We buy teaching equipment by open tender for the public technical colleges of our region.
The robotics course needs a desk-top two-legged humanoid kit that students build, program and repair.

1. We need 300 kits a year. This is a cheap product: among offers that qualify, price decides.
2. The robot has twelve servo axes, to suit exercises written for twelve channels. Each arm must swing forward and back and lift sideways.
3. It walks forward unaided on level desks, over 1 mm steps where two desks meet.
4. Either hand supports or pushes 20 g at full reach, also while the robot stands on one foot.
5. With its arms lowered it fits a storage compartment 240 mm wide, 110 mm deep and 225 mm high.
6. It weighs at most 500 g with its battery.
7. It carries a 4.8 V nickel-metal hydride battery, charged in place by our present chargers, which accept a JST VHR-2N plug. One charge gives 0.35 hours of walking.
8. One switch cuts all drives. A jammed joint must not damage the wiring.
9. It is used in dry classrooms, and must survive falling over on a desk.
10. Any servo can be replaced with hand tools, without breaking a permanent joint.
11. It should read at once as a friendly figure with head, arms and feet.
12. The maker should be a small educational robotics firm with an assembly bench, a small mill and lathe, saws, printers and a laser cutter. It should have suppliers for sheet metal, circuit boards, mouldings, turned parts, fasteners, cable sets and hobby drives.

**Design reasoning**

**Where twelve axes go**

Two arm movements on each side use four axes, which leaves four for each leg. The usual leg has a knee. With hip roll, hip pitch, knee and ankle pitch, nothing keeps the sole flat when the robot leans sideways. At a 13° lean, a foot 35.8 mm wide would stand on one edge with the other 8 mm up. So I drop the knee and keep roll and pitch at both hip and ankle. The leg is then a straight link, 56 mm between its pitch axes.

The walk follows from that. Both legs lean 13°, which moves the hips 107 × sin 13° = 24 mm and the whole weight about 16 mm. The stance foot's inner wall is 10.35 mm from the centre line, which would do for the walk alone. But 20 g on the far hand moves the weight 20 × 149 / 470 = 6.3 mm back, to 9.7 mm from the centre line, and the robot would tip. So two tabs of each sole reach 4 mm past that wall, to 6.35 mm. The weight is then nearly 10 mm inside the edge before anything lifts, and 3 mm with the payload. The hips then tilt 7°. With the roll axes 40 mm apart, that raises the other foot by 40 × sin 7° = 4.9 mm, less play and sag. A stride of 10° each way gives a step of about 19 mm at most.

**The hip roll servo sets the mass**

My budget is 400 g, but I size the joints for 450 g. On one foot, leaning and tilted, the hip roll axis carries 250 g of torso and arms at about 16 mm and the other leg's 100 g at about 62 mm: 9.81 × (0.25 × 0.016 + 0.10 × 0.062) = 0.10 N m. The longer hand reaches 94 mm from the shoulder roll axis, so 20 g there is up to 177 mm from the stance hip and adds 0.035 N m.

I choose a micro servo of 28.5 × 14 mm with 0.28 N m at stall, and count half, 0.14 N m, as lasting. It takes 0.16 s for 60°. The same motor geared for 0.10 s would stall near 0.175 N m and last at 0.09, too little even without the payload.

The other axes have it easier:

- A shoulder holds a 28 g arm and the payload with about 0.03 N m.
- An ankle pitch servo at full stride holds 0.45 × 9.81 × 0.010 = 0.04 N m, plus the torso's small imbalance.
- A hip pitch servo holding the free 72 g lower leg at 45° needs 0.03 N m.
- An ankle roll servo on one foot has the weight 4 mm beside its axis, 0.02 N m, or 10 mm and 0.05 N m with 20 g on the far hand.

The 45° range of the ankle is for gestures; leaning the whole body that far would tip the robot.

The battery follows from the same sum. Four AA cells would weigh some 60 g more than my 48 g pack of AAA cells. That adds 0.009 N m and takes the loaded hip past 0.14. The AAA pack holds 600 mAh; at an estimated 1.5 A it walks for 0.4 hours. It sits on the back, where it balances the arms and shoulders hung in front.

**A frame from the circuit-board supplier**

The frame needs 25 plate shapes, 44 plates in all. Moulding means tools for 25 shapes, which 300 kits a year can't repay. Bent aluminium would work, but needs bending and a finish, and weighs nearly half as much again at equal thickness. Acrylic cracks at narrow webs when the robot falls. I need a board supplier for the controller anyway, so every plate is 1.6 mm FR4, drilled and routed there, with green solder mask as its finish.

Routing gives flat shapes only, so angles come from slots and tabs. Slots are 1.9 mm wide, because the sheet strays by 0.16 mm and a routed edge by 0.1. Outline corners get a 0.6 mm radius, and slot ends get reliefs where plates must seat.

The leg strip is 14 mm wide, 9.6 mm net at its middle holes. If the full stall torque bent it sideways, the stress would be 280 / (9.6 × 1.6² / 6) = 68 MPa. Even tripled at the edge of a hole that is 204 MPa, and FR4 bears some 345 in bending. It does flex, though.

**Taking the play out**

Slots with play would rock in a walking leg, so loaded joints get a small metal part:

- Where a hip or ankle yoke crosses its servo plate, an angle block of 6 mm square aluminium bar, 15 mm long, takes two screws each way. It is sawn, drilled, tapped and anodised.
- In the feet and at the back plate, a servo's ear passes through the plate. A milled aluminium clamp draws a 3 mm web against it. There are six.
- At the chest, a 2.5 × 8 mm tapping screw in each ear lies across the plate like a cotter.

The servos thus tie the plates together, and no separate cages are needed. Guards on thighs and shins hide the mechanism. Each has a routed mouth, and its two black fixing screws are eyes. They thread into a corner block of black acetal, milled because four a kit don't justify a mould.

**Power and leads**

Twelve stalled servos ask for 12 × 0.65 = 7.8 A. The battery connector is rated at 10 A, the fuse at 8 A, and the switch has two 6 A poles. Each port has a resettable fuse that holds 0.75 A, and its 26 AWG lead bears 2.2 A. A jammed servo's 0.65 A passes that fuse, and 4.8 × 0.65 = 3.1 W would in time make the small case hot enough to burn a finger. So the controller reads each port's current, and switches off a port that draws more than 0.45 A for 2 s, until the start button is pressed. A loaded hip takes 0.65 × 0.15 / 0.28 = 0.35 A at most. In 2 s a jam gives off 6 J, which warms a 15 g servo by less than 1 °C. The pack's lead ends in the VHR-2N plug, which moves to the charger while the pack stays strapped on.

The controller stands on four 7 mm turned spacers behind the back plate. The battery tray stands on four 10 mm pillars over it, and one set of M2 × 16 screws holds both. Leg leads loop past each joint with slack, then gather under a releasable tie on each side of the back plate. Each is cut to its way before its plug is crimped.

**Building and repair**

Servos and spacers go on the bare back plate. The front (chest, neck and head glued together, with two torso ribs hooked in) plugs onto the shoulder servos, then controller, tray and pack follow. All servos are plugged in and driven to mid-range before their horns go on. With 21 teeth the nearest is at most 8.6° off, and a stored trim takes up the rest. Legs and arms follow, and one centre screw frees each joint again. The waist plate snaps on last.

Glue is used only within groups that never part. The inner foot wall stays dry and the toe plate snaps off, so the ankle roll servo comes out.

**Check against the brief**

- Twelve axes, two in each arm: met.
- Walking over 1 mm: to be tested. The geometry gives 4.9 mm, and I expect about half to remain after play and sag.
- 20 g at full reach: met with both feet down. A shoulder needs 0.03 of its 0.14 N m. With the arm forward, the weight must stay 20 × 81 / 450 = 3.6 mm behind the front of the foot walls; the ankles are 31 mm behind it. On one foot, to be tested. The hip needs 0.13 of its 0.14 N m, and an estimated 0.15 for the moment of the lift. The weight stays 9.7 − 6.35 = 3.35 mm inside the sole's inner edge, less play and sag. If it fails, the hip roll servo needs more torque or the sole tabs more reach.
- Compartment: met. Height is 200 of 225 mm; width is about 214 of 240 with arms some 40° below level, and less with them lower; depth is about 94 of 110 from toes to battery lead, arms hanging straight.
- Mass: likely met, to be weighed. Servos 193 g, pack 48 g, plates about 140 g and some 70 g for the rest make about 450 of the 500 g allowed.
- Battery and charger: met. Walking time: 0.4 hours by estimate, to be tested.
- One switch for all drives, and jam protection of the wiring: met in the circuit, where a port's fuse trips at 1.5 A and its lead bears 2.2. The switch, fuses and chips aren't in the model yet. Unpowered joints go limp, so the robot sinks or falls. The controller cuts off a jammed servo after 2 s; whether that ever stops a healthy joint is to be tested. A joint stuck close to its goal can draw just under 0.45 A and isn't cut off; how hot its case gets at 4.8 × 0.45 = 2.2 W is to be tested too. At 12 W/m²K its 32 cm² would run some 56 °C above the room, so the controller must also cut off a smaller current that lasts for minutes.
- Falls: to be tested.
- Servo replacement: met; the new servo's lead is cut and its plug crimped on by hand.
- Friendly figure: met in my judgement; the buyer decides.
- Price: not costed; quotes must come first. Volume of 300: needs no moulds, but 300 × 14 = 4200 blocks and clamps a year. Their machine hours must be worked out, and an anodiser found.

Some weak spots stay open. Every joint hangs on the servo's own output bearing, with no support opposite, so wear there shows as wobble; a long walk must show how soon. No joint angle returns to the controller. One hip moved inward alone brings the ears of the ankle roll servos together just short of 6°, before the soles meet, so the program must lean both together, and the controller must refuse the lone move. If all twelve servos stall, the pack sags to about 3.8 V; whether the 3.3 V regulator still holds must be worked out.

design.py (build123d, millimetres) builds the pieces and their assembly, and ends with product, the parts list, where each made piece names the folder of its shop programs. Its other words: bodies: what moves as one, the first standing still; joins: how the copies of a body hold; joints: a tree, each at 0 in the pose drawn; flexible: thin and springy; cables: drawn only; order: each copy with the way it comes from, and how far; show: about six seconds of the product at work; yearly: how many are made in a year; spec: the ratings, loads, sizes and flows of such a product; drives: what moves each axis; tools: tool points with their payload; balances: it walks, flies, swims or balances. Part 1 of 2:

FILE: design.py
"""Twelve-axis desk-top biped kit: a frame of slotted glass-epoxy plates round twelve micro servos."""
import math

from build123d import *


# ---- Laminate and fasteners
T = 1.6                     # FR4, all plates
MASK = "#27996f"            # green solder mask on both faces
PLAY = 0.3                  # in slots and windows: the sheet strays by 0.16, a routed edge by 0.1
SLOT = T + PLAY
ROUTER_R = 0.6              # corners of a routed outline, and the reliefs in its slots
M2, M2_CLEAR, M2_PITCH = 2.0, 2.2, 0.4
HEAD_R, NUT_H = 2.0, 1.6    # ISO 7045 head, ISO 4032 nut
COTTER_D, COTTER_L = 2.5, 8.0       # tapping screw; an ear's plain hole is 0.8 of it
BARB_HOLD, BARB_LEAD = 50, 25       # flanks of a barb in degrees: it goes on lightly, and a firm pull takes it off

# ---- Micro servo. Origin: on the output axis, in the upper face of the ears; the body runs along +x
SERVO_L, SERVO_W, SERVO_R = 28.5, 14.0, 1.0
SERVO_MID = 6.25            # output axis to the middle of the body
SERVO_BELOW, SERVO_DECK, SERVO_TOWER = 22.0, 6.5, 9.0
EAR_T, EAR_W, EAR_SPAN, EAR_PITCH = 2.4, 13.0, 41.0, 36.0
EAR_HOLES = (SERVO_MID - EAR_PITCH / 2, SERVO_MID + EAR_PITCH / 2)
SERVO_NOSE = SERVO_MID - SERVO_L / 2
LEAD_Z, GROMMET = -18.0, 1.0
JOURNAL_D, JOURNAL_FOOT = 6.0, 2.0
SPLINE_D, SPLINE_TEETH, SPLINE_TOP, SPLINE_TAP = 4.8, 21, 13.5, 6.5
HORN_FOOT, HORN_TOP, HORN_HUB_D, HORN_T, HORN_R = 9.8, 15.0, 8.0, 2.0, 15.5
EAR_PLAY = 0.2
BODY_SEAT = SERVO_L / 2 + 0.05                  # middle of the body to a plate that an ear passes through
EAR_OUT = EAR_PITCH / 2 - BODY_SEAT - T         # from that plate to the ear's hole

# ---- Ear clamp: its heel stands on an ear's tip, and its tongue squeezes a web of the plate against the ear
CLAMP_W, CLAMP_WEB, CLAMP_HEEL, CLAMP_RELIEF = 6.0, 3.0, 1.0, 0.3
CLAMP_TIP, CLAMP_BACK, CLAMP_TONGUE = (EAR_SPAN - EAR_PITCH) / 2, 0.2 - EAR_OUT, 0.1 - EAR_OUT - T      # from the screw

# ---- Angle block: square bar in the corner between a yoke and its servo plate, with two screws through each
ANGLE_W, ANGLE_L, ANGLE_YOKE_PITCH, ANGLE_PLATE_PITCH = 6.0, 15.0, 10.4, 4.4

# ---- Axes
SHOULDER_Z, SHOULDER_X = 158.0, 63.5
ROLL_X = 20.0               # hip and ankle roll axes from the centre line
HIP_ROLL_Z, ANKLE_ROLL_Z = 116.5, 9.6
HIP_Y, HIP_Z, LEG_L = -2.6, 90.5, 56.0

# Ranges in degrees: legs as they stand, arms from level and sideways. The hip servos meet beyond 30 outward, and foot wall and
# shin guard beyond 20. One hip alone meets the other leg just short of 6 inward; with both legs leaning together it has its 15.
RANGES = {"shoulder pitch": (-90, 90), "shoulder roll": (-80, 70), "hip roll": (-15, 30), "hip pitch": (-45, 45),
          "ankle pitch": (-45, 45), "ankle roll": (-25, 20)}

SIDES = {-1: "left", 1: "right"}
ARM_FORWARD = {-1: -3, 1: 25}
ARM_DOWN = {-1: 42.5, 1: 40.5}
LEG_FORWARD = 3
ANKLE_Y = HIP_Y - LEG_L * math.sin(math.radians(LEG_FORWARD))
ANKLE_Z = HIP_Z - LEG_L * math.cos(math.radians(LEG_FORWARD))

# ---- Torso. Outlines are (x, z) or (y, z), with z from the shoulder axis
CHEST_Y = -34.5                                     # front face: the cotter screws lie against it
SHOULDER_Y = CHEST_Y - COTTER_D / 2 - EAR_HOLES[0]
BACK_Y = SHOULDER_Y + SERVO_MID + BODY_SEAT + T     # rear face
SHOULDER_EAR_X, TORSO_HALF = 26.4, 29.5
CHEST_TOP, CHEST_FOOT, BACK_TOP = 17.0, -22.5, 23.0
CHEST = [(23.5, CHEST_TOP), (TORSO_HALF, 11), (TORSO_HALF, -7), (25.5, CHEST_FOOT)]
CHEST_WINDOW = (26.6, 5.6)
BACK = [(TORSO_HALF, BACK_TOP), (TORSO_HALF, -8), (48.5, -20), (48.5, -46), (41.5, -49)]
BACK_WINDOW = (28.0, 18.0)
HEAD_Y, HEAD_FOOT, DOME_Z, DOME_R = -19.7, 8.0, 29.8, 12.2
HEAD = [(14, 29.2), (17.6, 25.8), (18.4, 19), (18.4, HEAD_FOOT)]
VISOR, VISOR_Z = (15.6, 5.3), 29.0
NECK = [(-38.5, 4.5), (-38.5, CHEST_TOP), (-29, CHEST_TOP), (-25.5, BACK_TOP), (BACK_Y - T, BACK_TOP), (BACK_Y - T, 9), (-10, 4.5)]
NECK_LAP_CHEST, NECK_LAP_HEAD = 11.0, 16.0
RIB_X, RIB_TOP, RIB_NOSE, RIB_SLOT_TOP = 7.7, -10.3, 3.0, -5.9
RIB_SLOT_FOOT, RIB_LAP, RIB_DROP = -19.2, -18.7, 3.8        # the nose passes through the chest and drops over its rim
RIB_TAB_Z, NECK_TAB_Z, RIB_TAB_W = -17.0, 16.0, 7.0
WAIST_Y, WAIST_Z, WAIST_LEAN = -28.4, -20.0, 11     # its rear face, where it goes behind the chest
WAIST_TOP, WAIST_BRIDGE = 6.0, 7.0                  # behind the chest
WAIST = [(12, WAIST_TOP), (14, 0), (27, 0), (37.2, -9), (37.2, -25.3), (12, -33)]
WAIST_SLOT, WAIST_NOTCH, WAIST_NOTCH_D = 9.6, (13.3, -32.3), 4.0
SPRING_W, SPRING_L, SPRING_GAP, SPRING_BARB = 1.6, 14.0, 1.3, 0.8       # a rib's spring finger, which catches under the bridge

# ---- Shoulder bracket, from the pitch axis
CHEEK_X = SHOULDER_EAR_X + HORN_TOP
CHEEK = [(-17.3, -9), (-17.3, 11), (-12, 13.5), (3, 11), (13, -7), (13.8, -13), (9.5, -16.2), (-8, -15)]
PITCH_HORN_ANGLE = -50
PAULDRON_Y = -12.6                                  # rear face
PAULDRON = [(-17.3, 11.5), (-5, 23.3), (5.7, 11.5), (19.3, 8.3), (19.3, -8.8), (5, -11)]      # from the roll axis
TAB_Z, TAB_W, TAB_L = 2.0, 11.0, 6.9

# ---- Arm, from the roll axis, x along the servo
ARM = [(-11.5, 12.4), (-15.8, 6), (-15.8, -6), (-8, -13.5), (0, -13.5), (28.5, -11.2)]
ELBOW, ELBOW_ANGLE = (35.0, 11.2), 40               # forearm: x from the elbow along the paddle
FOREARM_L, WRIST_W = 49.5, 13.5
PADDLE_TAB_X, PADDLE_TAB_W, PADDLE_TAB_H = 9.5, 17.0, 6.2
PADDLE = [(-28, 2), (-17.5, 12.5), (8, 13), (47.5, 9.5)]
BLADE_TIP = (69, 3)                                 # on the left arm only
FINGER_AT, FINGER_ANGLE, FINGER_LAP = (37.3, -3.5), 34, 20.0
FINGER = [(0, 3), (2.5, 6.3), (22, 6.8), (30, 3.8), (35, 5.8), (40, 5)]

# ---- Legs
STRIP_W, STRIP_END, STRIP_HOLES = 14.0, 8.0, 7.0
PITCH_EAR_X, SERVO_TILT = 23.0, 6
WEB_X = PITCH_EAR_X - T / 2                         # middle plane of the hip and ankle servo plates
ROLL_HORN_ANGLE = 50
HIP_YOKE_Y = BACK_Y - T - EAR_T - HORN_TOP          # rear face
ANKLE_YOKE_Y = -20.6
THIGH_GUARD_Y, SHIN_GUARD_Y = -24.8, -28.3          # rear faces
THIGH_EYE_Z, SHIN_EYE_Z, EYE_PITCH = 74.5, 48.4, 7.0
HIP_LAP_Z, ANKLE_LAP_Z = 99.4, 30.0
ANGLE_X = PITCH_EAR_X - T - ANGLE_W / 2             # middles of the angle blocks: behind the hip yoke, in front of the ankle yoke
HIP_ANGLE, ANKLE_ANGLE = (HIP_YOKE_Y + ANGLE_W / 2, 100.0), (ANKLE_YOKE_Y - T - ANGLE_W / 2, 33.4)
# Servo plates, (y, z) from the pitch axis
HIP_PLATE = [(-12, 14.5), (-2, 10.2), (23, 12.8), (27.6, 8), (28.6, -2), (24, -8), (10, -9.5), (9, -15), (6, -18), (-14.5, -18), (-16, -21.3)]
ANKLE_PLATE = [(-11, 19), (-3, 16.5), (6, 11), (23, 12.8), (27.6, 8), (28.6, -2), (24, -8), (-8, -11.5)]
SPARE_HOLE = (3.5, -13.5)
# Yokes, (x, z) from the roll axis
HIP_YOKE = [(-7, -24.5), (11.5, -24.5), (11.5, -2), (14.2, 12), (10.5, 16.3), (-4, 5), (-7, 0)]
ANKLE_YOKE = [(-4.5, -2), (-2, -4.5), (3, -4.5), (14, 9), (14, 24), (WEB_X - ROLL_X, 24), (WEB_X - ROLL_X, 32), (-5, 32), (-5, 16.5), (-2.6, 12.6)]
# Guards, (x, z) from between the eyes
THIGH_GUARD = [(-6, 30), (11.3, 30), (17.8, 19), (17.8, 2), (13.6, -6.6), (-6, -6.6), (-10.2, 1.5), (-10.2, 20)]
SHIN_GUARD = [(25.8, -22), (-8.7, -22), (-8.7, 1), (-7.4, 14.2), (12, 14.8), (16, 17.8), (22.5, 18)]
MOUTH, MOUTH_W = [(-8.5, -6), (-4.1, 0), (4.1, 0), (8.5, -6)], 1.9
THIGH_MOUTH, SHIN_MOUTH = (3.5, 10.7), (4.4, -12.7)
FLANK_AT, FLANK_LEAN = (17.3, 17.6), 20             # flank: x down the guard's slanted edge
HOOK = [(9, 7.3), (14.5, 4.2), (16, SLOT / 2)]
FLANK_LAP, FLANK_EDGE = 9.0, 36.5
FLANK = [(1.5, -4.7), (18, -4.7), (18, -T), (36, -T), (40.5, 4), (41.5, 43), (38.5, 47), (5, 41.5)]    # y from the guard's rear face
FLANK_HOLE, FLANK_HOLE_D = (34.5, 23.5), 3.0
BLOCK_L, BLOCK_H, BLOCK_D, BLOCK_WEB = 13.0, 5.0, 6.4, 3.2      # corner block behind the eyes
BLOCK_LIP, BLOCK_RIM = 2.2, 5.3
BLOCK_DRAW = 0.3                                    # gap to the guard, so that the eye screws squeeze the web

# ---- Foot, (y, z) from the floor
FOOT_X = ROLL_X + SERVO_MID
WALL_IN = BODY_SEAT
WALL_FRONT, WALL_BACK, WALL_H = -37.0, 39.0, 2 * ANKLE_ROLL_Z
FOOT_EAR_Y = ANKLE_YOKE_Y + HORN_TOP
LEAD_NOTCH, LEAD_NOTCH_Z = 3.0, 6.5
TOE_AT, TOE_SLOPE = (-24.8, 16.3), 25               # rear edge of its underside
TOE = [(20, 0), (20, 16), (9.2, 28.5)]
TOE_LAP = 7.0
TOE_BARB_AT, TOE_BARB, TOE_CATCH_D, TOE_GIVE = 4.0, 1.0, 3.2, 1.2      # barbs spread the walls and snap into holes in them
HEEL_Y, HEEL_TAB_W = 30.0, 7.0
SOLE_FRONT, SOLE_CUT, SOLE_TABS, SOLE_TAB_W = -25.0, 4.0, (-17.0, 22.0), 8.0
SOLE_REACH = 4.0            # of the inner tabs past their wall: keeps the robot up on one foot with the payload on the far hand
SOLE_WINDOW, SOLE_WINDOWS, HEEL_WINDOW = (20.0, 22.0), (-10.0, 16.0), (18.0, 9.0)

# ---- Controller and battery on the back
BOARD_Z, BOARD_W, BOARD_H, BOARD_T, BOARD_CUT = 153.0, 73.0, 56.0, 1.2, 8.0
POST_X, POST_ZS, POST_D = 14.0, (140.0, 175.0), 4.0
SPACER_L, PILLAR_L, POST_CHAMFER = 7.0, 10.0, 0.3
BOARD_Y = BACK_Y + SPACER_L
PIN_PITCH, PIN, PIN_HOLE = 2.54, 0.64, 1.2
PORTS = ("hip roll", "hip pitch", "ankle pitch", "ankle roll", "shoulder pitch", "shoulder roll")
PORT_X, PORT_FIRST, PORT_PITCH = 31.0, -22.0, 7.0
POWER_PORT, POWER_PITCH, POWER_PIN, POWER_HOLE, POWER_H = (-23.5, 22.0), 3.96, 1.14, 1.7, 16.5      # JST VH
HEADER_H, PLUG_H, PLUG_T = 3.2, 14.0, 2.6
PACK_W, PACK_L, PACK_T, PACK_Z = 42.0, 46.0, 10.6, 143.0        # four cells IEC R03 (AAA) side by side in a sleeve
PAD_L, PAD_W, PAD_T, STRAP_ZS = 36.0, 8.0, 2.0, (130.0, 156.0)  # a foam pad lies under each strap, and lifts the pack off the screw heads
TRAY_NOTCH = 11.0           # from the middle: room for the main switch, and for a plug on the serial header beside it
TRAY = [(TRAY_NOTCH, 10), (TRAY_NOTCH, 25.5), (17.5, 25.5), (17.5, 13), (PACK_W / 2 + 1, 8), (PACK_W / 2 + 1, -28)]        # as the controller, from its middle
TRAY_WINDOW, TRAY_WINDOW_Y = (20.0, 28.0), -9.0
WIRE_D, BATTERY_WIRE_D = 1.2, 2.0       # 26 and 18 AWG
TIE_X, TIE_Z, TIE_W, TIE_T, TIE_GRIP = 24.0, 132.0, 2.5, 1.0, 3.7       # holds a leg's three leads to the back plate

ON_BASE = (Align.CENTER, Align.CENTER, Align.MIN)


# ================================================================ Sketch features of a routed plate
def both_halves(half):
    """The corners of an outline that is symmetric about x = 0."""
    return half + [(-x, y) for x, y in reversed(half)]


def turned(origin, angle, points):
    """Points of a frame that lies at origin, turned by angle."""
    c, s = math.cos(math.radians(angle)), math.sin(math.radians(angle))
    return [(origin[0] + c * x - s * y, origin[1] + s * x + c * y) for x, y in points]


def outline(corners):
    """A polygon with every corner rounded as the router leaves it."""
    clockwise = sum(a[0] * b[1] - b[0] * a[1] for a, b in zip(corners, corners[1:] + corners[:1])) < 0
    with BuildSketch() as sketch:
        Polygon(*(corners[::-1] if clockwise else corners), align=None)
        fillet(sketch.vertices(), ROUTER_R)
    return sketch.sketch


def lap_slot(length=30.0):
    """Open slot of a cross lap: its floor is at the origin, with reliefs, and it runs out along +x."""
    with BuildSketch() as sketch:
        Rectangle(length, SLOT, align=(Align.MIN, Align.CENTER))
        with Locations((ROUTER_R, 0)):
            SlotCenterToCenter(SLOT, 2 * ROUTER_R, rotation=90)
    return sketch.sketch


def tab_slot(width):
    """Closed slot along x for a tab of that width, with reliefs at both ends."""
    with BuildSketch() as sketch:
        Rectangle(width + PLAY, SLOT)
        with GridLocations(width + PLAY - 2 * ROUTER_R, 0, 2, 1):
            SlotCenterToCenter(SLOT, 2 * ROUTER_R, rotation=90)
    return sketch.sketch


def tab(width, length):
    """Tab that stands along +x from an edge at x = 0."""
    with BuildSketch() as sketch:
        with Locations((length, 0)):
            RectangleRounded(length + 2, width, ROUTER_R, align=(Align.MAX, Align.CENTER))
    return sketch.sketch


def tab_reliefs(width):
    """Reliefs at the roots of a tab, so that its shoulders seat."""
    with BuildSketch() as sketch:
        with GridLocations(0, width + 2 * ROUTER_R, 1, 2):
            Circle(ROUTER_R)
    return sketch.sketch


def ear_slot():
    """Slot along y for a servo's ear."""
    with BuildSketch() as sketch:
        RectangleRounded(EAR_T + EAR_PLAY, EAR_W + EAR_PLAY, ROUTER_R)
    return sketch.sketch


def clamp_slots():
    """Slot for an ear that lies from x = -EAR_T to 0 against a web, and beyond the web the slot for its clamp's tongue."""
    with BuildSketch() as sketch:
        add(ear_slot().moved(Pos(-(EAR_T + EAR_PLAY) / 2, 0)))
        add(tab_slot(CLAMP_W).moved(Location((CLAMP_WEB + SLOT / 2, 0), 90)))
    return sketch.sketch


def barb(height):
    """Corners of a barb that stands along -x on an edge that runs along -y; its steep flank comes first."""
    steep, gentle = (height / math.tan(math.radians(angle)) for angle in (BARB_HOLD, BARB_LEAD))
    return [(0, 0), (-height, -steep), (0, -steep - gentle)]


def angle_holes(pitch):
    """For two screws of an angle block, one above the other."""
    with BuildSketch() as sketch:
        with GridLocations(0, pitch, 1, 2):
            Circle(M2_CLEAR / 2)
    return sketch.sketch


def servo_window():
    """Window and ear holes of a servo whose output axis is at the origin."""
    with BuildSketch() as sketch:
        with Locations((SERVO_MID, 0)):
            RectangleRounded(SERVO_L + PLAY, SERVO_W + PLAY, SERVO_R)
            with GridLocations(EAR_PITCH, 0, 2, 1):
                Circle(M2_CLEAR / 2)
    return sketch.sketch


def horn_holes():
    """Centre and arm screw of a horn that points along +x."""
    with BuildSketch() as sketch:
        with Locations((0, 0), (HORN_R, 0)):
            Circle(M2_CLEAR / 2)
    return sketch.sketch


def smile():
    """The mouth of a guard: three routed strokes."""
    with BuildSketch() as sketch:
        for a, b in zip(MOUTH, MOUTH[1:]):
            SlotCenterPoint(((a[0] + b[0]) / 2, (a[1] + b[1]) / 2), b, MOUTH_W)
    return sketch.sketch


def cut(shape, at=(0, 0), angle=0):
    """Takes a feature out of the sketch that is being drawn."""
    add(shape.moved(Location(at, angle)), mode=Mode.SUBTRACT)


def add_tab(width, length, at, angle):
    """Adds a tab with its reliefs to the sketch that is being drawn."""
    add(tab(width, length).moved(Location(at, angle)))
    cut(tab_reliefs(width), at, angle)


# ================================================================ Torso
def make_chest_plate():
    with BuildPart() as part:
        with BuildSketch():
            add(outline(both_halves(CHEST)))
            RectangleRounded(*CHEST_WINDOW, ROUTER_R, mode=Mode.SUBTRACT)       # the shoulder leads turn here
            cut(lap_slot(), (0, NECK_LAP_CHEST), 90)
            for side in SIDES:
                cut(ear_slot(), (side * (SHOULDER_EAR_X - (EAR_T + EAR_PLAY) / 2), 0))
                with Locations((side * RIB_X, (RIB_SLOT_TOP + RIB_SLOT_FOOT) / 2)):
                    SlotOverall(RIB_SLOT_TOP - RIB_SLOT_FOOT, SLOT, rotation=90, mode=Mode.SUBTRACT)
        extrude(amount=T)
    return part.part


def make_back_plate():
    hip = HIP_ROLL_Z - SHOULDER_Z
    with BuildPart() as part:
        with BuildSketch():
            add(outline(both_halves(BACK)))
            RectangleRounded(*BACK_WINDOW, 3, mode=Mode.SUBTRACT)
            cut(tab_slot(RIB_TAB_W), (0, NECK_TAB_Z), 90)
            for side in SIDES:
                cut(clamp_slots(), (side * (SHOULDER_EAR_X - EAR_T), 0), 90 + side * 90)
                cut(tab_slot(RIB_TAB_W), (side * RIB_X, RIB_TAB_Z), 90)
                with Locations((side * TIE_X, TIE_Z - SHOULDER_Z)), GridLocations(0, TIE_GRIP + TIE_T + PLAY, 1, 2):
                    SlotCenterToCenter(TIE_W + PLAY, TIE_T + PLAY, mode=Mode.SUBTRACT)
                with Locations((side * FOOT_X, hip + (SERVO_W + PLAY) / 2)):     # hip roll servo, from below
                    RectangleRounded(SERVO_L + PLAY, 2 * SERVO_W, SERVO_R, align=(Align.CENTER, Align.MAX), mode=Mode.SUBTRACT)
        extrude(amount=T)
        with Locations(*[(side * (ROLL_X + x), hip, T) for side in SIDES for x in EAR_HOLES]):
            Hole(M2_CLEAR / 2)
        with Locations(*[(side * POST_X, z - SHOULDER_Z, T) for side in SIDES for z in POST_ZS]):
            Hole(M2_CLEAR / 2)
    return part.part


def make_head():
    with BuildPart() as part:
        with BuildSketch() as sketch:
            add(outline(both_halves(HEAD)))
            with Locations(Location((0, DOME_Z), -90)):
                Circle(DOME_R)
            fillet(sketch.vertices().group_by(Axis.Y)[-1].sort_by(Axis.X)[1:3], ROUTER_R)
            with Locations((0, VISOR_Z)):
                RectangleRounded(*VISOR, ROUTER_R, mode=Mode.SUBTRACT)
            cut(lap_slot(), (0, NECK_LAP_HEAD), -90)
        extrude(amount=T)
    return part.part


def make_neck_rib():
    with BuildPart() as part:
        with BuildSketch():
            add(outline(NECK))
            cut(lap_slot(), (CHEST_Y + T - SLOT / 2, NECK_LAP_CHEST), -90)
            cut(lap_slot(), (HEAD_Y + T / 2, NECK_LAP_HEAD), 90)
            add_tab(RIB_TAB_W, T, (BACK_Y - T, NECK_TAB_Z), 0)
        extrude(amount=T)
    return part.part


def make_torso_rib():
    """Hooks into the chest and plugs into the back plate. The waist plate slides up into its fork, and the leg leads pass its arch."""
    on_waist = lambda *points: turned((WAIST_Y, WAIST_Z), -WAIST_LEAN, points)
    catch, under_servo = WAIST_TOP - WAIST_BRIDGE - 0.45, -SERVO_W / 2 - 0.2
    tip, slit, floor = catch + 1.1, SPRING_W + SPRING_GAP, WAIST_TOP + 0.25
    nose = [(CHEST_Y, RIB_TOP), (CHEST_Y - RIB_NOSE, -15), (CHEST_Y - RIB_NOSE, CHEST_FOOT)]
    fork = on_waist((-SLOT, -2.8), (-SLOT, floor), (0, floor), (0, tip + SPRING_GAP), (slit, tip + SPRING_GAP))
    finger = on_waist((slit, tip - SPRING_L), (SPRING_W, tip - SPRING_L), (SPRING_W, tip), (0, tip), *turned((0, catch), 0, barb(SPRING_BARB)))
    foot = on_waist((0, tip - SPRING_L - 3), (slit + 3.5, tip - SPRING_L - 3), (slit + 3.5, 0))
    arch = [(-20, -18.5), (-9, -18.5), (-7, -24), (BACK_Y - T, -24), (BACK_Y - T, RIB_TOP)]
    hump = [(-21, RIB_TOP), (-24, under_servo), (-29, under_servo), (CHEST_Y + T + 1, RIB_TOP)]     # the servo keeps the nose hooked
    with BuildPart() as part:
        with BuildSketch():
            add(outline(nose + fork + finger + foot + arch + hump))
            cut(lap_slot(), (CHEST_Y + T - SLOT / 2, RIB_LAP), -90)
            add_tab(RIB_TAB_W, T, (BACK_Y - T, RIB_TAB_Z), 0)
        extrude(amount=T)
    return part.part


def make_waist_plate():
    slot_top = WAIST_TOP - WAIST_BRIDGE
    with BuildPart() as part:
        with BuildSketch():
            add(outline(both_halves(WAIST)))
            with Locations((0, (slot_top - WAIST_SLOT) / 2)), GridLocations(2 * RIB_X, 0, 2, 1):
                SlotOverall(slot_top + WAIST_SLOT, SLOT, rotation=90, mode=Mode.SUBTRACT)
            with Locations((0, WAIST_NOTCH[1])), GridLocations(2 * WAIST_NOTCH[0], 0, 2, 1):
                Circle(WAIST_NOTCH_D / 2, mode=Mode.SUBTRACT)
        extrude(amount=T)
    return part.part


# ================================================================ Arms
def make_shoulder_cheek():
    with BuildPart() as part:
        with BuildSketch():
            add(outline(CHEEK))
            cut(tab_slot(TAB_W), (PAULDRON_Y - T / 2, TAB_Z), 90)
            cut(horn_holes(), angle=PITCH_HORN_ANGLE)
        extrude(amount=T)
    return part.part


def make_shoulder_plate():
    """Its tab passes through the cheek, where a screw and nut lock it."""
    root = CHEEK_X + T - SHOULDER_X
    with BuildPart() as part:
        with BuildSketch():
            add(outline([(root, -10), (root, 10.5)] + PAULDRON))
            add_tab(TAB_W, TAB_L, (root, TAB_Z), 180)
            cut(horn_holes())
        extrude(amount=T)
        with Locations((root - T - HEAD_R, TAB_Z, T)):
            Hole(M2_CLEAR / 2)
    return part.part


def make_arm_plate():
    wrist = turned(ELBOW, -ELBOW_ANGLE, [(FOREARM_L - 1.5, -WRIST_W - 0.3), (FOREARM_L + 0.8, -WRIST_W + 1.5), (FOREARM_L - 1, 0), (0, 0)])
    with BuildPart() as part:
        with BuildSketch():
            add(outline(ARM + wrist))
            add_tab(PADDLE_TAB_W, PADDLE_TAB_H, *turned(ELBOW, -ELBOW_ANGLE, [(PADDLE_TAB_X, 0)]), 90 - ELBOW_ANGLE)
            cut(servo_window())
            cut(lap_slot(), *turned(FINGER_AT, -FINGER_ANGLE, [(FINGER_LAP, 0)]), -FINGER_ANGLE)
        extrude(amount=T)
    return part.part


def paddle(half):
    with BuildPart() as part:
        with BuildSketch():
            add(outline(half + [(x, -y) for x, y in reversed(half)]))
            cut(tab_slot(PADDLE_TAB_W), (PADDLE_TAB_X, 0))
        extrude(amount=T)
    return part.part


def make_paddle():
    return paddle(PADDLE)


def make_long_paddle():
    return paddle(PADDLE + [BLADE_TIP])


def make_finger():
    with BuildPart() as part:
        with BuildSketch():
            add(outline(FINGER + [(x, -y) for x, y in reversed(FINGER)]))
            cut(lap_slot(), (FINGER_LAP, 0), 180)
        extrude(amount=T)
    return part.part


# ================================================================ Legs
def make_leg_strip():
    """The whole leg between hip and ankle; x runs from the hip axis to the ankle axis."""
    half = [(STRIP_W / 2, LEG_L + STRIP_END - 3), (STRIP_W / 2 - 3, LEG_L + STRIP_END)]
    half = [(STRIP_W / 2 - 3, -STRIP_END), (STRIP_W / 2, 3 - STRIP_END)] + half
    with BuildPart() as part:
        with BuildSketch():
            add(outline([(x, y) for y, x in both_halves(half)]))
            cut(horn_holes())
            cut(horn_holes(), (LEG_L, 0), 180)
        extrude(amount=T)
        with Locations((LEG_L / 2, 0, T)), GridLocations(0, STRIP_HOLES, 1, 2):
            Hole(M2_CLEAR / 2)
    return part.part


def block_hook(way):
    """Seat of a corner block, from the front edge of a servo plate. The block enters from below (-1) or above (1) and is drawn forward under the lip."""
    length = BLOCK_D - BLOCK_WEB + BLOCK_LIP + PLAY
    with BuildSketch() as sketch:
        with Locations((BLOCK_WEB + BLOCK_DRAW, 0)):
            Rectangle(length, BLOCK_H + PLAY, align=(Align.MIN, Align.CENTER))
            with Locations((ROUTER_R, 0), (length - ROUTER_R, 0)):
                SlotCenterToCenter(BLOCK_H + PLAY, 2 * ROUTER_R, rotation=90)
            with Locations((BLOCK_LIP, way * BLOCK_H)):
                Rectangle(length - BLOCK_LIP, 2 * BLOCK_H, align=(Align.MIN, Align.CENTER))
    return sketch.sketch


def make_hip_plate():
    front = THIGH_GUARD_Y - HIP_Y
    with BuildPart() as part:
        with BuildSketch():
            add(outline([(front, THIGH_EYE_Z - HIP_Z - BLOCK_RIM), (front, HIP_PLATE[0][1])] + HIP_PLATE))
            cut(servo_window(), angle=SERVO_TILT)
            cut(block_hook(-1), (front, THIGH_EYE_Z - HIP_Z))
            cut(lap_slot(), (HIP_YOKE_Y - T / 2 - HIP_Y, HIP_LAP_Z - HIP_Z), 90)
            cut(angle_holes(ANGLE_PLATE_PITCH), (HIP_ANGLE[0] - HIP_Y, HIP_ANGLE[1] - HIP_Z))
        extrude(amount=T)
        with Locations((*SPARE_HOLE, T)):
            Hole(M2_CLEAR / 2)
    return part.part


def make_ankle_plate():
    front = SHIN_GUARD_Y - ANKLE_Y
    with BuildPart() as part:
        with BuildSketch():
            add(outline([(front, ANKLE_PLATE[-1][1]), (front, SHIN_EYE_Z - ANKLE_Z + BLOCK_RIM)] + ANKLE_PLATE))
            cut(servo_window(), angle=SERVO_TILT)
            cut(block_hook(1), (front, SHIN_EYE_Z - ANKLE_Z))
            cut(lap_slot(), (ANKLE_YOKE_Y - T / 2 - ANKLE_Y, ANKLE_LAP_Z - ANKLE_Z), -90)
            cut(angle_holes(ANGLE_PLATE_PITCH), (ANKLE_ANGLE[0] - ANKLE_Y, ANKLE_ANGLE[1] - ANKLE_Z))
        extrude(amount=T)
    return part.part


def yoke(corners, lap_z, lap_angle, block_z):
    """Joins a roll horn to a servo plate at right angles."""
    with BuildPart() as part:
        with BuildSketch():
            add(outline(corners))
            cut(horn_holes(), angle=ROLL_HORN_ANGLE)
            cut(lap_slot(), (WEB_X - ROLL_X, lap_z), lap_angle)
            cut(angle_holes(ANGLE_YOKE_PITCH), (ANGLE_X - ROLL_X, block_z))
        extrude(amount=T)
    return part.part


def make_hip_yoke():
    return yoke(HIP_YOKE, HIP_LAP_Z - HIP_ROLL_Z, -90, HIP_ANGLE[1] - HIP_ROLL_Z)


def make_ankle_yoke():
    return yoke(ANKLE_YOKE, ANKLE_LAP_Z - ANKLE_ROLL_Z, 90, ANKLE_ANGLE[1] - ANKLE_ROLL_Z)


def make_angle_block():
    """Squares and locks a cross lap: the yoke's screws run along y, the servo plate's along x."""
    with BuildPart() as part:
        Box(ANGLE_W, ANGLE_W, ANGLE_L)
        with Locations(Plane.XZ), GridLocations(0, ANGLE_YOKE_PITCH, 1, 2):
            Hole(M2 / 2)
        with Locations(Plane.YZ), GridLocations(0, ANGLE_PLATE_PITCH, 1, 2):
            Hole(M2 / 2)
    return part.part


def make_thigh_guard():
    with BuildPart() as part:
        with BuildSketch():
            add(outline(THIGH_GUARD))
            cut(smile(), THIGH_MOUTH)
        extrude(amount=T)
        with Locations((0, 0, T)), GridLocations(EYE_PITCH, 0, 2, 1):
            Hole(M2_CLEAR / 2)
    return part.part


def make_shin_guard():
    on_flank = lambda *points: turned(FLANK_AT, FLANK_LEAN - 90, points)
    edge = on_flank(*HOOK[:-1], (HOOK[-1][0] + 1, 2), (HOOK[-1][0] + 1, 0), (FLANK_EDGE, 0))
    with BuildPart() as part:
        with BuildSketch():
            add(outline(SHIN_GUARD + edge))
            cut(lap_slot(), *on_flank((FLANK_LAP, 0)), FLANK_LEAN - 90)       # hook for the flank plate
            cut(smile(), SHIN_MOUTH, 180)
        extrude(amount=T)
        with Locations((0, 0, T)), GridLocations(EYE_PITCH, 0, 2, 1):
            Hole(M2_CLEAR / 2)
    return part.part


def make_flank_plate():
    with BuildPart() as part:
        with BuildSketch():
            add(outline(FLANK))
            cut(lap_slot(), (FLANK_LAP, -T / 2), 180)
        extrude(amount=T)
        with Locations((*FLANK_HOLE, T)):
            Hole(FLANK_HOLE_D / 2)
    return part.part


def make_corner_block():
    """Straddles the front web of a servo plate and takes the two eye screws; z = 0 faces the guard."""
    with BuildPart() as part:
        Box(BLOCK_L, BLOCK_H, BLOCK_D, align=(Align.CENTER, Align.CENTER, Align.MAX))
        Box(SLOT, BLOCK_H, BLOCK_WEB, align=(Align.CENTER, Align.CENTER, Align.MAX), mode=Mode.SUBTRACT)
        with GridLocations(EYE_PITCH, 0, 2, 1):
            Hole(M2 / 2)
    return part.part


# ================================================================ Feet
def make_ear_clamp():
    """The nut of an ear screw, in the feet and on the back plate; z = 0 lies on the ear, whose tip points along +x."""
    heel, depth = CLAMP_TIP - CLAMP_HEEL, CLAMP_WEB + T
    with BuildPart() as part:
        with BuildSketch(Plane.XZ):
            Polygon((CLAMP_TIP, 0), (heel, 0), (heel, -CLAMP_RELIEF), (CLAMP_BACK, -CLAMP_RELIEF), (CLAMP_BACK, -CLAMP_WEB),
                    (CLAMP_TONGUE, -CLAMP_WEB), (CLAMP_TONGUE, -depth), (CLAMP_TIP, -depth), align=None)
        extrude(amount=CLAMP_W / 2, both=True)
        Hole(M2 / 2)
    return part.part


def make_foot_wall():
    with BuildPart() as part:
        with BuildSketch():
            add(outline([(WALL_FRONT, 0), (WALL_BACK, 0), (WALL_BACK, WALL_H), (WALL_FRONT, WALL_H)]))
            cut(clamp_slots(), (FOOT_EAR_Y + EAR_T, ANKLE_ROLL_Z + EAR_PLAY / 2))
            cut(lap_slot(), *turned(TOE_AT, TOE_SLOPE, [(-TOE_LAP, T / 2)]), 180 + TOE_SLOPE)
            cut(tab_slot(HEEL_TAB_W), (HEEL_Y + T / 2, ANKLE_ROLL_Z + T / 2), 90)
            with Locations((FOOT_EAR_Y - LEAD_Z, LEAD_NOTCH_Z)):        # way out for the servo's lead
                RectangleRounded(LEAD_NOTCH, WALL_H, ROUTER_R, align=(Align.CENTER, Align.MIN), mode=Mode.SUBTRACT)
            with Locations(*[(y, T) for y in SOLE_TABS]):
                Rectangle(SOLE_TAB_W + PLAY, 2 * T, align=(Align.CENTER, Align.MAX), mode=Mode.SUBTRACT)
                with GridLocations(SOLE_TAB_W + PLAY - 2 * ROUTER_R, 0, 2, 1):
                    Circle(ROUTER_R, mode=Mode.SUBTRACT)
        extrude(amount=T)
        with Locations(*[(*at, T) for at in turned(TOE_AT, TOE_SLOPE, [(TOE_CATCH_D / 2 - 0.15 - TOE_BARB_AT, T / 2)])]):      # catches the toe plate's barb
            Hole(TOE_CATCH_D / 2)
    return part.part


def make_toe_plate():
    """Slides onto both walls and snaps in; it pulls off to reach the screws of the ankle roll servo."""
    inner, outer = WALL_IN - PLAY / 2, WALL_IN + T + TOE_GIVE
    catch = turned((inner, -TOE_BARB_AT), 180, barb(TOE_BARB))
    slot = [(inner, 0), *reversed(catch), (inner, -TOE_LAP - 0.2), (outer, -TOE_LAP - 0.2), (outer, 0)]
    with BuildPart() as part:
        with BuildSketch():
            add(outline(both_halves(slot + [(x, -y) for x, y in TOE])))
        extrude(amount=T)
    return part.part


def make_heel_plate():
    half = (WALL_H - T) / 2
    with BuildPart() as part:
        with BuildSketch():
            add(outline(both_halves([(WALL_IN, half), (WALL_IN, -half)])))
            add_tab(HEEL_TAB_W, T, (WALL_IN, 0), 0)
            add_tab(HEEL_TAB_W, T, (-WALL_IN, 0), 180)
            RectangleRounded(*HEEL_WINDOW, 3, mode=Mode.SUBTRACT)
        extrude(amount=T)
    return part.part


def make_sole():
    half = [(WALL_IN - SOLE_CUT, SOLE_FRONT - 2), (WALL_IN, SOLE_FRONT + 2), (WALL_IN, WALL_BACK - SOLE_CUT), (WALL_IN - SOLE_CUT, WALL_BACK)]
    with BuildPart() as part:
        with BuildSketch():
            add(outline(both_halves(half)))
            for y in SOLE_TABS:
                add_tab(SOLE_TAB_W, T, (WALL_IN, y), 0)
                add_tab(SOLE_TAB_W, T + SOLE_REACH, (-WALL_IN, y), 180)
            with Locations(*[(0, y) for y in SOLE_WINDOWS]):
                RectangleRounded(*SOLE_WINDOW, 3, mode=Mode.SUBTRACT)
        extrude(amount=T)
    return part.part


# ================================================================ Controller
def port_at(side, port):
    """Middle pin of a servo header, on the board as seen from behind."""
    return (-side * PORT_X, PORT_FIRST + PORT_PITCH * PORTS.index(port))


BOARD_HOLES = [(side * POST_X, z - BOARD_Z) for z in POST_ZS for side in SIDES]


def make_controller():
    half = [(BOARD_W / 2 - BOARD_CUT, BOARD_H / 2), (BOARD_W / 2, BOARD_H / 2 - BOARD_CUT), (BOARD_W / 2, -BOARD_H / 2)]
    with BuildPart() as part:
        with BuildSketch():
            add(outline(both_halves(half)))
        extrude(amount=BOARD_T)
        with Locations(*[(x, y, BOARD_T) for x, y in BOARD_HOLES]):
            Hole(M2_CLEAR / 2)
        with Locations(*[(*port_at(side, port), BOARD_T) for side in SIDES for port in PORTS]), GridLocations(PIN_PITCH, 0, 3, 1):
            Hole(PIN_HOLE / 2)
        with Locations((*POWER_PORT, BOARD_T)), GridLocations(POWER_PITCH, 0, 2, 1):
            Hole(POWER_HOLE / 2)
    return part.part


def make_battery_tray():
    """Stands on four pillars over the controller, and leaves its switch, button and plugs free."""
    with BuildPart() as part:
        with BuildSketch():
            add(outline(both_halves(TRAY)))
            with Locations((0, TRAY_WINDOW_Y)):
                RectangleRounded(*TRAY_WINDOW, 3, mode=Mode.SUBTRACT)
            with Locations(*[(side * (PACK_W / 2 + 2), z - BOARD_Z) for side in SIDES for z in STRAP_ZS]):      # notches for the straps
                RectangleRounded(4, TIE_W + 2 * ROUTER_R, ROUTER_R, mode=Mode.SUBTRACT)
        extrude(amount=T)
        with Locations(*[(x, y, T) for x, y in BOARD_HOLES]):
            Hole(M2_CLEAR / 2)
    return part.part


def post(length, bore):
    with BuildPart() as part:
        Cylinder(POST_D / 2, length, align=ON_BASE)
        chamfer(part.edges().filter_by(GeomType.CIRCLE), POST_CHAMFER)
        Hole(bore / 2)
    return part.part


def make_spacer():
    """Tapped right through: it stays on the back plate when the controller comes off."""
    return post(SPACER_L, M2)


def make_pillar():
    """Plain tube between controller and battery tray."""
    return post(PILLAR_L, M2_CLEAR)


# ================================================================ Bought parts
def spline(diameter):
    """The servo's serrated shaft end"""
    with BuildSketch() as sketch:
        Polygon(*[turned((0, 0), 180 * k / SPLINE_TEETH, [(diameter / 2 - 0.3 * (k % 2), 0)])[0] for k in range(2 * SPLINE_TEETH)], align=None)
    return sketch.sketch


def make_servo_case():
    """Solid, with motor, gears, potentiometer and board undrawn"""
    with BuildPart() as part:
        with BuildSketch(Plane.XY.offset(-SERVO_BELOW)), Locations((SERVO_MID, 0)):
            RectangleRounded(SERVO_L, SERVO_W, SERVO_R)
        extrude(amount=SERVO_BELOW + SERVO_DECK)
        chamfer(part.faces().sort_by(Axis.Z)[-1].edges() + part.faces().sort_by(Axis.Z)[0].edges(), 0.4)
        # seams of the three-part case
        with BuildSketch(Plane.XY.offset(-15.5), Plane.XY.offset(-5)), Locations((SERVO_MID, 0)):
            Rectangle(SERVO_L + 2, SERVO_W + 2)
            RectangleRounded(SERVO_L - 0.4, SERVO_W - 0.4, SERVO_R, mode=Mode.SUBTRACT)
        extrude(amount=0.3, mode=Mode.SUBTRACT)
        # gear tower
        with BuildSketch(Plane.XY.offset(SERVO_DECK)):
            Circle(6.3)
            with Locations((7.5, 0)):
                Circle(3.5)
        extrude(amount=SERVO_TOWER - SERVO_DECK)
        # ears
        with BuildSketch(Plane.YZ.offset(SERVO_MID)), Locations((0, -EAR_T / 2)):
            RectangleRounded(EAR_W, EAR_T, ROUTER_R)
        extrude(amount=EAR_SPAN / 2, both=True)
        with Locations(*[(x, 0) for x in EAR_HOLES]):
            Hole(M2 / 2)
        # grommet of the lead, recess of the label, dimple in the bottom, wells and heads of the four case screws
        with Locations((SERVO_NOSE, 0, LEAD_Z)):
            Box(2 * GROMMET, 5, 2.4)
        with Locations((SERVO_MID, 0, -10.1)), GridLocations(0, SERVO_W, 1, 2):
            Box(22, 0.3, 7.5, mode=Mode.SUBTRACT)
        with Locations((SERVO_MID, 0, -SERVO_BELOW)):
            Cylinder(1, 0.8, align=ON_BASE, mode=Mode.SUBTRACT)
        with Locations((SERVO_MID, 0, -SERVO_BELOW)), GridLocations(SERVO_L - 4.6, SERVO_W - 4.6, 2, 2):
            Cylinder(1.4, 1.2, align=ON_BASE, mode=Mode.SUBTRACT)
            with Locations((0, 0, 0.4)):
                Cylinder(1.1, 0.8, align=ON_BASE)
        with Locations((0, 0, JOURNAL_FOOT)):
            Cylinder(JOURNAL_D / 2, SERVO_TOWER, align=ON_BASE, mode=Mode.SUBTRACT)
    return part.part


def make_servo_output():
    with BuildPart() as part:
        with Locations((0, 0, JOURNAL_FOOT)):
            Cylinder(JOURNAL_D / 2 - 0.03, HORN_FOOT - 0.3 - JOURNAL_FOOT, align=ON_BASE)
        with BuildSketch(Plane.XY.offset(SPLINE_TOP)):
            add(spline(SPLINE_D))
        extrude(amount=HORN_FOOT - 0.3 - SPLINE_TOP)
        with Locations((0, 0, SPLINE_TOP)):
            Hole(M2 / 2, SPLINE_TAP)
    return part.part


def make_servo_horn():
    with BuildPart() as part:
        with BuildSketch(Plane.XY.offset(HORN_TOP)):
            Polygon((0, -3.6), (HORN_R, -2.6), (HORN_R, 2.6), (0, 3.6), align=None)
            with Locations((HORN_R, 0)):
                Circle(2.6)
        extrude(amount=-HORN_T)
        with Locations((0, 0, HORN_FOOT)):
            Cylinder(HORN_HUB_D / 2, HORN_TOP - HORN_FOOT, align=ON_BASE)
        with BuildSketch(Plane.XY.offset(HORN_FOOT)):
            add(spline(SPLINE_D - 0.04))
        extrude(amount=SPLINE_TOP - HORN_FOOT, mode=Mode.SUBTRACT)
        Hole(M2_CLEAR / 2)
        with Locations((HORN_R, 0)):
            Hole(M2 / 2)
    return part.part


def make_screw(length):
    """ISO 7045 M2, cross recess."""
    with BuildPart() as part:
        with BuildSketch(Plane.XZ):
            with BuildLine():
                Polyline((1.2, 1.6), (0, 1.6), (0, -length), (0.75, -length), (M2 / 2, 0.25 - length), (M2 / 2, 0), (HEAD_R, 0), (HEAD_R, 0.7))
                RadiusArc((HEAD_R, 0.7), (1.2, 1.6), -1.3)
            make_face()
        revolve(axis=Axis.Z)
        with Locations((0, 0, 1.6)):
            Box(2.0, 0.5, 2.0, mode=Mode.SUBTRACT)
            Box(0.5, 2.0, 2.0, mode=Mode.SUBTRACT)
    return part.part


def make_cotter():
    """Pan-head tapping screw, cross recess."""
    r = COTTER_D / 2
    with BuildPart() as part:
        with BuildSketch(Plane.XZ):
            with BuildLine():
                Polyline((1.6, 2.05), (0, 2.05), (0, -COTTER_L), (0.25, -COTTER_L), (r, 2 - COTTER_L), (r, 0), (2.4, 0), (2.4, 1.1))
                RadiusArc((2.4, 1.1), (1.6, 2.05), -1.3)
            make_face()
        revolve(axis=Axis.Z)
        with Locations((0, 0, 2.05)):
            Box(2.4, 0.6, 2.4, mode=Mode.SUBTRACT)
            Box(0.6, 2.4, 2.4, mode=Mode.SUBTRACT)
    return part.part


def make_nut():
    """ISO 4032 M2; its flats face along x."""
    with BuildPart() as part:
        with BuildSketch():
            RegularPolygon(HEAD_R, 6, major_radius=False, rotation=30)
        extrude(amount=NUT_H)
        Hole(M2 / 2)
    return part.part


def make_header(pins):
    """Polarised pin header of 2.54 pitch; the board's face is z = 0."""
    with BuildPart() as part:
        Box(pins * PIN_PITCH, 5.8, HEADER_H, align=ON_BASE)
        with Locations((0, -2.2, HEADER_H)):
            Box(pins * PIN_PITCH, 1.4, 7.5, align=ON_BASE)
        with Locations((0, -1.6, HEADER_H)):        # keyway
            Box(1.4, 1.2, 7.5, align=ON_BASE, mode=Mode.SUBTRACT)
        with Locations((0, 0, -BOARD_T - 1.8)), GridLocations(PIN_PITCH, 0, pins, 1):
            Box(PIN, PIN, BOARD_T + 1.8 + HEADER_H + 7, align=ON_BASE)
    return part.part


def make_plug(pins):
    """Keyed crimp housing of 2.54 pitch, as it sits on its header."""
    with BuildPart() as part:
        with Locations((0, 0, HEADER_H)):
            Box(pins * PIN_PITCH + 0.2, PLUG_T, PLUG_H, align=ON_BASE)
            with Locations((0, -PLUG_T / 2)):
                Box(1.0, 1.4, 10, align=ON_BASE)
            with GridLocations(PIN_PITCH, 0, pins, 1):
                Box(PIN - 0.03, PIN - 0.03, 8, align=ON_BASE, mode=Mode.SUBTRACT)
    return part.part


def make_battery_header():
    """JST B2P-VH; the board's face is z = 0, and its locking wall stands toward +y."""
    with BuildPart() as part:
        with Locations((0, -1.4)):
            Box(POWER_PITCH + 3.9, 6.8, HEADER_H, align=ON_BASE)
        with Locations((0, 2.85)):
            Box(POWER_PITCH + 1.5, 1.7, 9.4, align=ON_BASE)
        with Locations((0, 0, -3.7)), GridLocations(POWER_PITCH, 0, 2, 1):
            Box(POWER_PIN, POWER_PIN, 14.6, align=ON_BASE)
    return part.part


def make_battery_plug():
    """JST VHR-2N, as it sits on its header; the latch is drawn without its hook"""
    with BuildPart() as part:
        with Locations((0, -1.45, HEADER_H)):
            Box(POWER_PITCH + 3.9, 6.7, POWER_H - HEADER_H, align=ON_BASE)
        with Locations((0, 2.85, 10.5)):
            Box(4, 2, 1.2, align=ON_BASE)
        with Locations((0, 4.3, 6)):
            Box(4, 1, POWER_H - 7, align=ON_BASE)
        with Locations((0, 0, HEADER_H)), GridLocations(POWER_PITCH, 0, 2, 1):
            Box(POWER_PIN - 0.03, POWER_PIN - 0.03, 9, align=ON_BASE, mode=Mode.SUBTRACT)
    return part.part


def make_battery_pack():
    """Lies on z = 0 with its cells along y; cells and welded tabs are undrawn in their sleeve"""
    with BuildPart() as part:
        with BuildSketch(Plane.XZ), Locations((0, PACK_T / 2)):
            SlotOverall(PACK_W, PACK_T)
        extrude(amount=PACK_L / 2, both=True)
    return part.part


def make_foam_pad():
    with BuildPart() as part:
        Box(PAD_L, PAD_W, PAD_T, align=ON_BASE)
    return part.part


def make_battery_strap():
    """Drawn tight round the tray, which lies from z = 0 to T, and the pack on it; its head is at the side."""
    middle = T + PAD_T + PACK_T / 2
    with BuildPart() as part:
        with BuildSketch(Plane.XZ):
            for more, mode in ((TIE_T, Mode.ADD), (0, Mode.SUBTRACT)):
                with Locations((0, middle)):
                    SlotOverall(PACK_W + 2 * more, PACK_T + 2 * more, mode=mode)
                with Locations((0, (middle - more) / 2)):
                    Rectangle(PACK_W + 2 * more, middle + more, mode=mode)
        extrude(amount=TIE_W / 2, both=True)
        with Locations((PACK_W / 2, 0, middle)):
            Box(3.5, 4.5, 4.5, align=(Align.MIN, Align.CENTER, Align.CENTER))
    return part.part


def make_cable_tie():
    """Drawn tight round the plate, which lies from z = 0 to T, and the leads in front of it; its head is in front too."""
    with BuildPart() as part:
        with BuildSketch(Plane.YZ), Locations((0, (T + TIE_GRIP) / 2)):
            RectangleRounded(TIE_GRIP + 2 * TIE_T, T + TIE_GRIP + 2 * TIE_T, 1.2)
            Rectangle(TIE_GRIP, T + TIE_GRIP, mode=Mode.SUBTRACT)
        extrude(amount=TIE_W / 2, both=True)
        with Locations((0, 0, T + TIE_GRIP)):
            Box(4.5, 4.5, 3.5, align=ON_BASE)
    return part.part


# ================================================================ Where each copy goes, in the order of assembly
# Places are worked out for the right side and mirrored for the left; a mirrored plate is the same plate turned over.
PLATES = ("Chest plate", "Back plate", "Head", "Neck rib", "Torso rib", "Waist plate", "Shoulder cheek", "Shoulder plate", "Arm plate",
          "Paddle", "Long paddle", "Finger", "Leg strip", "Hip plate", "Ankle plate", "Hip yoke", "Ankle yoke", "Thigh guard",
          "Shin guard", "Flank plate", "Foot wall", "Toe plate", "Heel plate", "Sole", "Battery tray")
places, bodies, joins, joints, drives, order, servo_at, plug_at, paddles = {}, {"torso": []}, [], [], [], [], {}, {}, {}
UP, OVER = Vector(0, 0, 1), Rot(180, 0, 0)
# The servo's slow gearing, about 420 to 1: 0.16 s for 60 degrees and 0.28 N m at stall, half of which it bears for good
SERVO_RATED, SERVO_STALL, SERVO_SPEED, SERVO_AMPS, VOLTS = 0.14, 0.28, 375, 0.65, 4.8


def facing(x, y, z):
    """Local x to the right, y up, z toward the front."""
    return Plane((x, y, z), (1, 0, 0), (0, -1, 0)).location


def sideways(x, y, z):
    """Local x to the back, y up, z outward."""
    return Plane((x, y, z), (0, 1, 0), (1, 0, 0)).location


def across(at, angle):
    """A plate that crosses another: its x lies in the other's middle plane at that angle, its y along the other's z."""
    return Pos(*at, T / 2) * Rot(0, 0, angle) * Rot(90, 0, 0) * Pos(0, 0, -T / 2)


def sided(vector, side):
    return Vector(side * vector.X, vector.Y, vector.Z)


def mirrored(place, side, thickness=0):
    if side > 0:
        return place
    p = Plane(place)
    normal = sided(p.z_dir, side) * (-1 if thickness else 1)
    return Plane(sided(p.origin + p.z_dir * thickness, side), sided(p.x_dir, side), normal).location


def listed(vector):
    return [round(v, 4) for v in vector]


def way_of(place, way, side):
    return listed(sided((place * Pos(way)).position - place.position, side))

class Bench:
    """The steps that build one group of one side."""

    def __init__(self, side=1, steps=None):
        self.side, self.steps = side, [] if steps is None else steps

    def name(self, piece, body, place):
        places.setdefault(piece, []).append(mirrored(place, self.side, T if piece in PLATES else 0))
        copy = f"{piece}-{len(places[piece])}"
        bodies.setdefault(self.body(body), []).append(copy)
        return copy

    def body(self, body):
        return body if body == "torso" else f"{SIDES[self.side]} {body}"

    def step(self, copies, place, way, travel):
        self.steps.append({"put": copies, **({"from": way_of(place, way, self.side), "travel": travel} if self.steps else {})})

    def put(self, piece, body, place, way=UP, travel=14, glued=()):
        """One copy, which comes from that way in its own coordinates."""
        copy = self.name(piece, body, place)
        self.step([copy], place, way, travel)
        joins.extend([copy, other, "glue"] for other in glued)
        return copy

    def put_by(self, piece, body, place, path):
        """One copy that leaves its place by several straight moves."""
        copy = self.name(piece, body, place)
        self.steps.append({"put": [copy], "path": [way_of(place, move, self.side) for move in path]})
        return copy

    def tie(self, piece, place, round_what):
        copy = self.name(piece, "torso", place)
        self.steps.append({"put": [copy], "in_place": "tied"})
        joins.extend([copy, other, "tie"] for other in round_what)

    def put_group(self, name, group, place, way, travel):
        name = self.body(name)
        order.append({"group": name, "steps": group.steps})
        self.step([f"@{name}"], place, way, travel)

    def servo(self, joint, fixed, moved, place, way=UP, travel=25, posed=0):
        """A servo, its joint and its drive. Its axis is mirrored too, so that an angle means the same on both sides."""
        case, output = self.name("Servo case", fixed, place), self.name("Servo output", moved, self.horn_place(joint, place))
        self.step([case, output], place, way, travel)
        name, parent, child = self.body(joint), *((moved, fixed) if joint in CASE_MOVES else (fixed, moved))
        joints.append({"name": name, "type": "hinge", "on": self.body(parent), "moves": self.body(child),
                       "range": [end - posed for end in RANGES[joint]],
                       "at": listed(sided(place.position, self.side)), "axis": [v * self.side for v in way_of(place, UP * SENSE[joint], self.side)]})
        drives.append({"joint": name, "by": [case, output], "rated": SERVO_RATED, "peak": SERVO_STALL, "speed": SERVO_SPEED})
        servo_at[self.side, joint] = place, output, self.body(fixed)

    def horn_place(self, joint, place):
        return place * Rot(0, 0, HORN_TURN[joint](self.side))

    def bolt(self, body, seat, screw, grip):
        """A screw whose head bears on seat, and its nut."""
        self.put(screw, body, seat, travel=8)
        self.put("Nut M2", body, seat * Pos(0, 0, -grip) * OVER, travel=4)

    def horn(self, joint, body):
        """Bolted to its plate by the arm, before it goes on the spline."""
        place, output, _ = servo_at[self.side, joint]
        place = self.horn_place(joint, place)
        joins.append([self.put("Servo horn", body, place, -UP, 6), output, "press"])
        self.bolt(body, place * Pos(HORN_R, 0, HORN_TOP + T), "Screw M2x6", T + HORN_T)

    def centre_screw(self, joint, body):
        """Draws plate and horn down on the spline; the one screw that frees the joint."""
        self.put("Screw M2x8", body, self.horn_place(joint, servo_at[self.side, joint][0]) * Pos(0, 0, HORN_TOP + T), travel=10)

    def ear_bolts(self, body, seat):
        for x in EAR_HOLES:
            self.bolt(body, seat * Pos(x, 0, 0), "Screw M2x6", EAR_T + T)

    def ear_clamp(self, body, servo, x):
        """The screw through an ear draws its clamp, and so the plate's web, against the ear."""
        seat = servo * Pos(x, 0, 0) * Rot(0, 0, 0 if x > 0 else 180)
        self.put("Ear clamp", body, seat * Pos(0, 0, -EAR_T), (1, 0, 0), 6)
        self.put("Screw M2x6", body, seat, travel=8)

    def angle_block(self, body, at, way):
        """The block behind (1) or in front of (-1) its yoke, and its four screws."""
        middle, reach = Pos(ANGLE_X, *at), ANGLE_W / 2 + T
        self.put("Angle block", body, middle, (-1, 0, 0), 10)
        for turn, pitch in ((Rot(90 * way, 0, 0), ANGLE_YOKE_PITCH), (Rot(0, 90, 0), ANGLE_PLATE_PITCH)):
            for z in (-pitch / 2, pitch / 2):
                self.put("Black screw M2x6", body, middle * Pos(0, 0, z) * turn * Pos(0, 0, reach), travel=8)

    def guard(self, piece, body, y, z, way):
        """Corner block, guard, and the two black screws that are its eyes."""
        place = facing(WEB_X, y, z)
        self.put_by("Corner block", body, place * Pos(0, 0, -BLOCK_DRAW), [(0, 0, -BLOCK_LIP - 0.1), (0, 12 * way, 0)])
        guard = self.put(piece, body, place)
        for x in (-EYE_PITCH / 2, EYE_PITCH / 2):
            self.put("Black screw M2x8", body, place * Pos(x, 0, T), travel=10)
        return guard, place


# Joints whose servo rides on the outer link; the sense that makes forward and outward positive; each horn's arm from its servo's body
CASE_MOVES = ("shoulder roll", "ankle pitch", "ankle roll")
SENSE = {"shoulder pitch": -1, "shoulder roll": 1, "hip roll": 1, "hip pitch": 1, "ankle pitch": 1, "ankle roll": 1}
HORN_TURN = {"shoulder pitch": lambda side: PITCH_HORN_ANGLE - ARM_FORWARD[side], "shoulder roll": lambda side: ARM_DOWN[side],
             "hip roll": lambda side: ROLL_HORN_ANGLE, "ankle roll": lambda side: ROLL_HORN_ANGLE,
             "hip pitch": lambda side: 90 + LEG_FORWARD + SERVO_TILT, "ankle pitch": lambda side: LEG_FORWARD + SERVO_TILT - 90}


def pitch_servo_place(y, z):
    return sideways(PITCH_EAR_X, y, z) * Rot(0, 0, SERVO_TILT) * OVER


def build_foot(side):
    """Outer wall, heel and sole are one glued corner; the inner wall is dry, so that the servo comes out."""
    foot, servo = Bench(side), facing(ROLL_X, FOOT_EAR_Y, ANKLE_ROLL_Z)
    foot.servo("ankle roll", "foot", "shin", servo)
    outer = foot.put("Foot wall", "foot", sideways(FOOT_X + WALL_IN, 0, 0))
    heel = foot.put("Heel plate", "foot", facing(FOOT_X, HEEL_Y + T, ANKLE_ROLL_Z + T / 2), (-1, 0, 0), glued=[outer])
    foot.put("Sole", "foot", Pos(FOOT_X, 0, 0), -UP, glued=[outer, heel])
    inner = foot.put("Foot wall", "foot", sideways(FOOT_X - WALL_IN - T, 0, 0), -UP)
    for x in EAR_HOLES:
        foot.ear_clamp("foot", servo, x)
    return foot, [outer, inner]


def build_shin(side):
    shin, servo = Bench(side), pitch_servo_place(ANKLE_Y, ANKLE_Z)
    shin.put("Ankle plate", "shin", sideways(PITCH_EAR_X - T, ANKLE_Y, ANKLE_Z))
    shin.put("Ankle yoke", "shin", facing(ROLL_X, ANKLE_YOKE_Y, ANKLE_ROLL_Z), (0, -1, 0), 20)
    shin.angle_block("shin", ANKLE_ANGLE, -1)
    shin.horn("ankle roll", "shin")
    shin.servo("ankle pitch", "shin", "leg", servo, -UP)
    shin.ear_bolts("shin", servo * Pos(0, 0, -EAR_T) * OVER)       # nuts inward, where a socket has room beside the yoke
    guard, place = shin.guard("Shin guard", "shin", SHIN_GUARD_Y, SHIN_EYE_Z, 1)
    shin.put("Flank plate", "shin", place * across(FLANK_AT, FLANK_LEAN - 90) * Pos(0, -T / 2, T) * OVER, (1, 0, 0), 20, [guard])
    return shin


def build_leg(side):
    foot, walls = build_foot(side)
    shin, strip, leg, servo = build_shin(side), Bench(side), Bench(side), pitch_servo_place(HIP_Y, HIP_Z)
    leg.put("Hip plate", "thigh", sideways(PITCH_EAR_X - T, HIP_Y, HIP_Z))
    leg.put("Hip yoke", "thigh", facing(ROLL_X, HIP_YOKE_Y, HIP_ROLL_Z), (0, 1, 0))
    leg.angle_block("thigh", HIP_ANGLE, 1)
    leg.horn("hip roll", "thigh")
    leg.servo("hip pitch", "thigh", "leg", servo, -UP)
    leg.ear_bolts("thigh", servo * Pos(0, 0, T))
    leg.guard("Thigh guard", "thigh", THIGH_GUARD_Y, THIGH_EYE_Z, -1)
    strip.put("Leg strip", "leg", leg.horn_place("hip pitch", servo) * Pos(0, 0, HORN_TOP))
    strip.horn("hip pitch", "leg")
    strip.horn("ankle pitch", "leg")
    leg.put_group("strip with horns", strip, servo, UP, 12)
    leg.centre_screw("hip pitch", "leg")
    leg.put_group("shin block", shin, Location(), (1, 0, 0), 20)
    leg.centre_screw("ankle pitch", "leg")
    leg.put_group("foot box", foot, Location(), (0, 1, 0), 30)
    leg.centre_screw("ankle roll", "shin")
    toe = leg.put("Toe plate", "foot", Pos(FOOT_X, *TOE_AT) * Rot(TOE_SLOPE, 0, 0), (0, -1, 0), 16)
    joins.extend([toe, wall, "snap"] for wall in walls)
    return leg
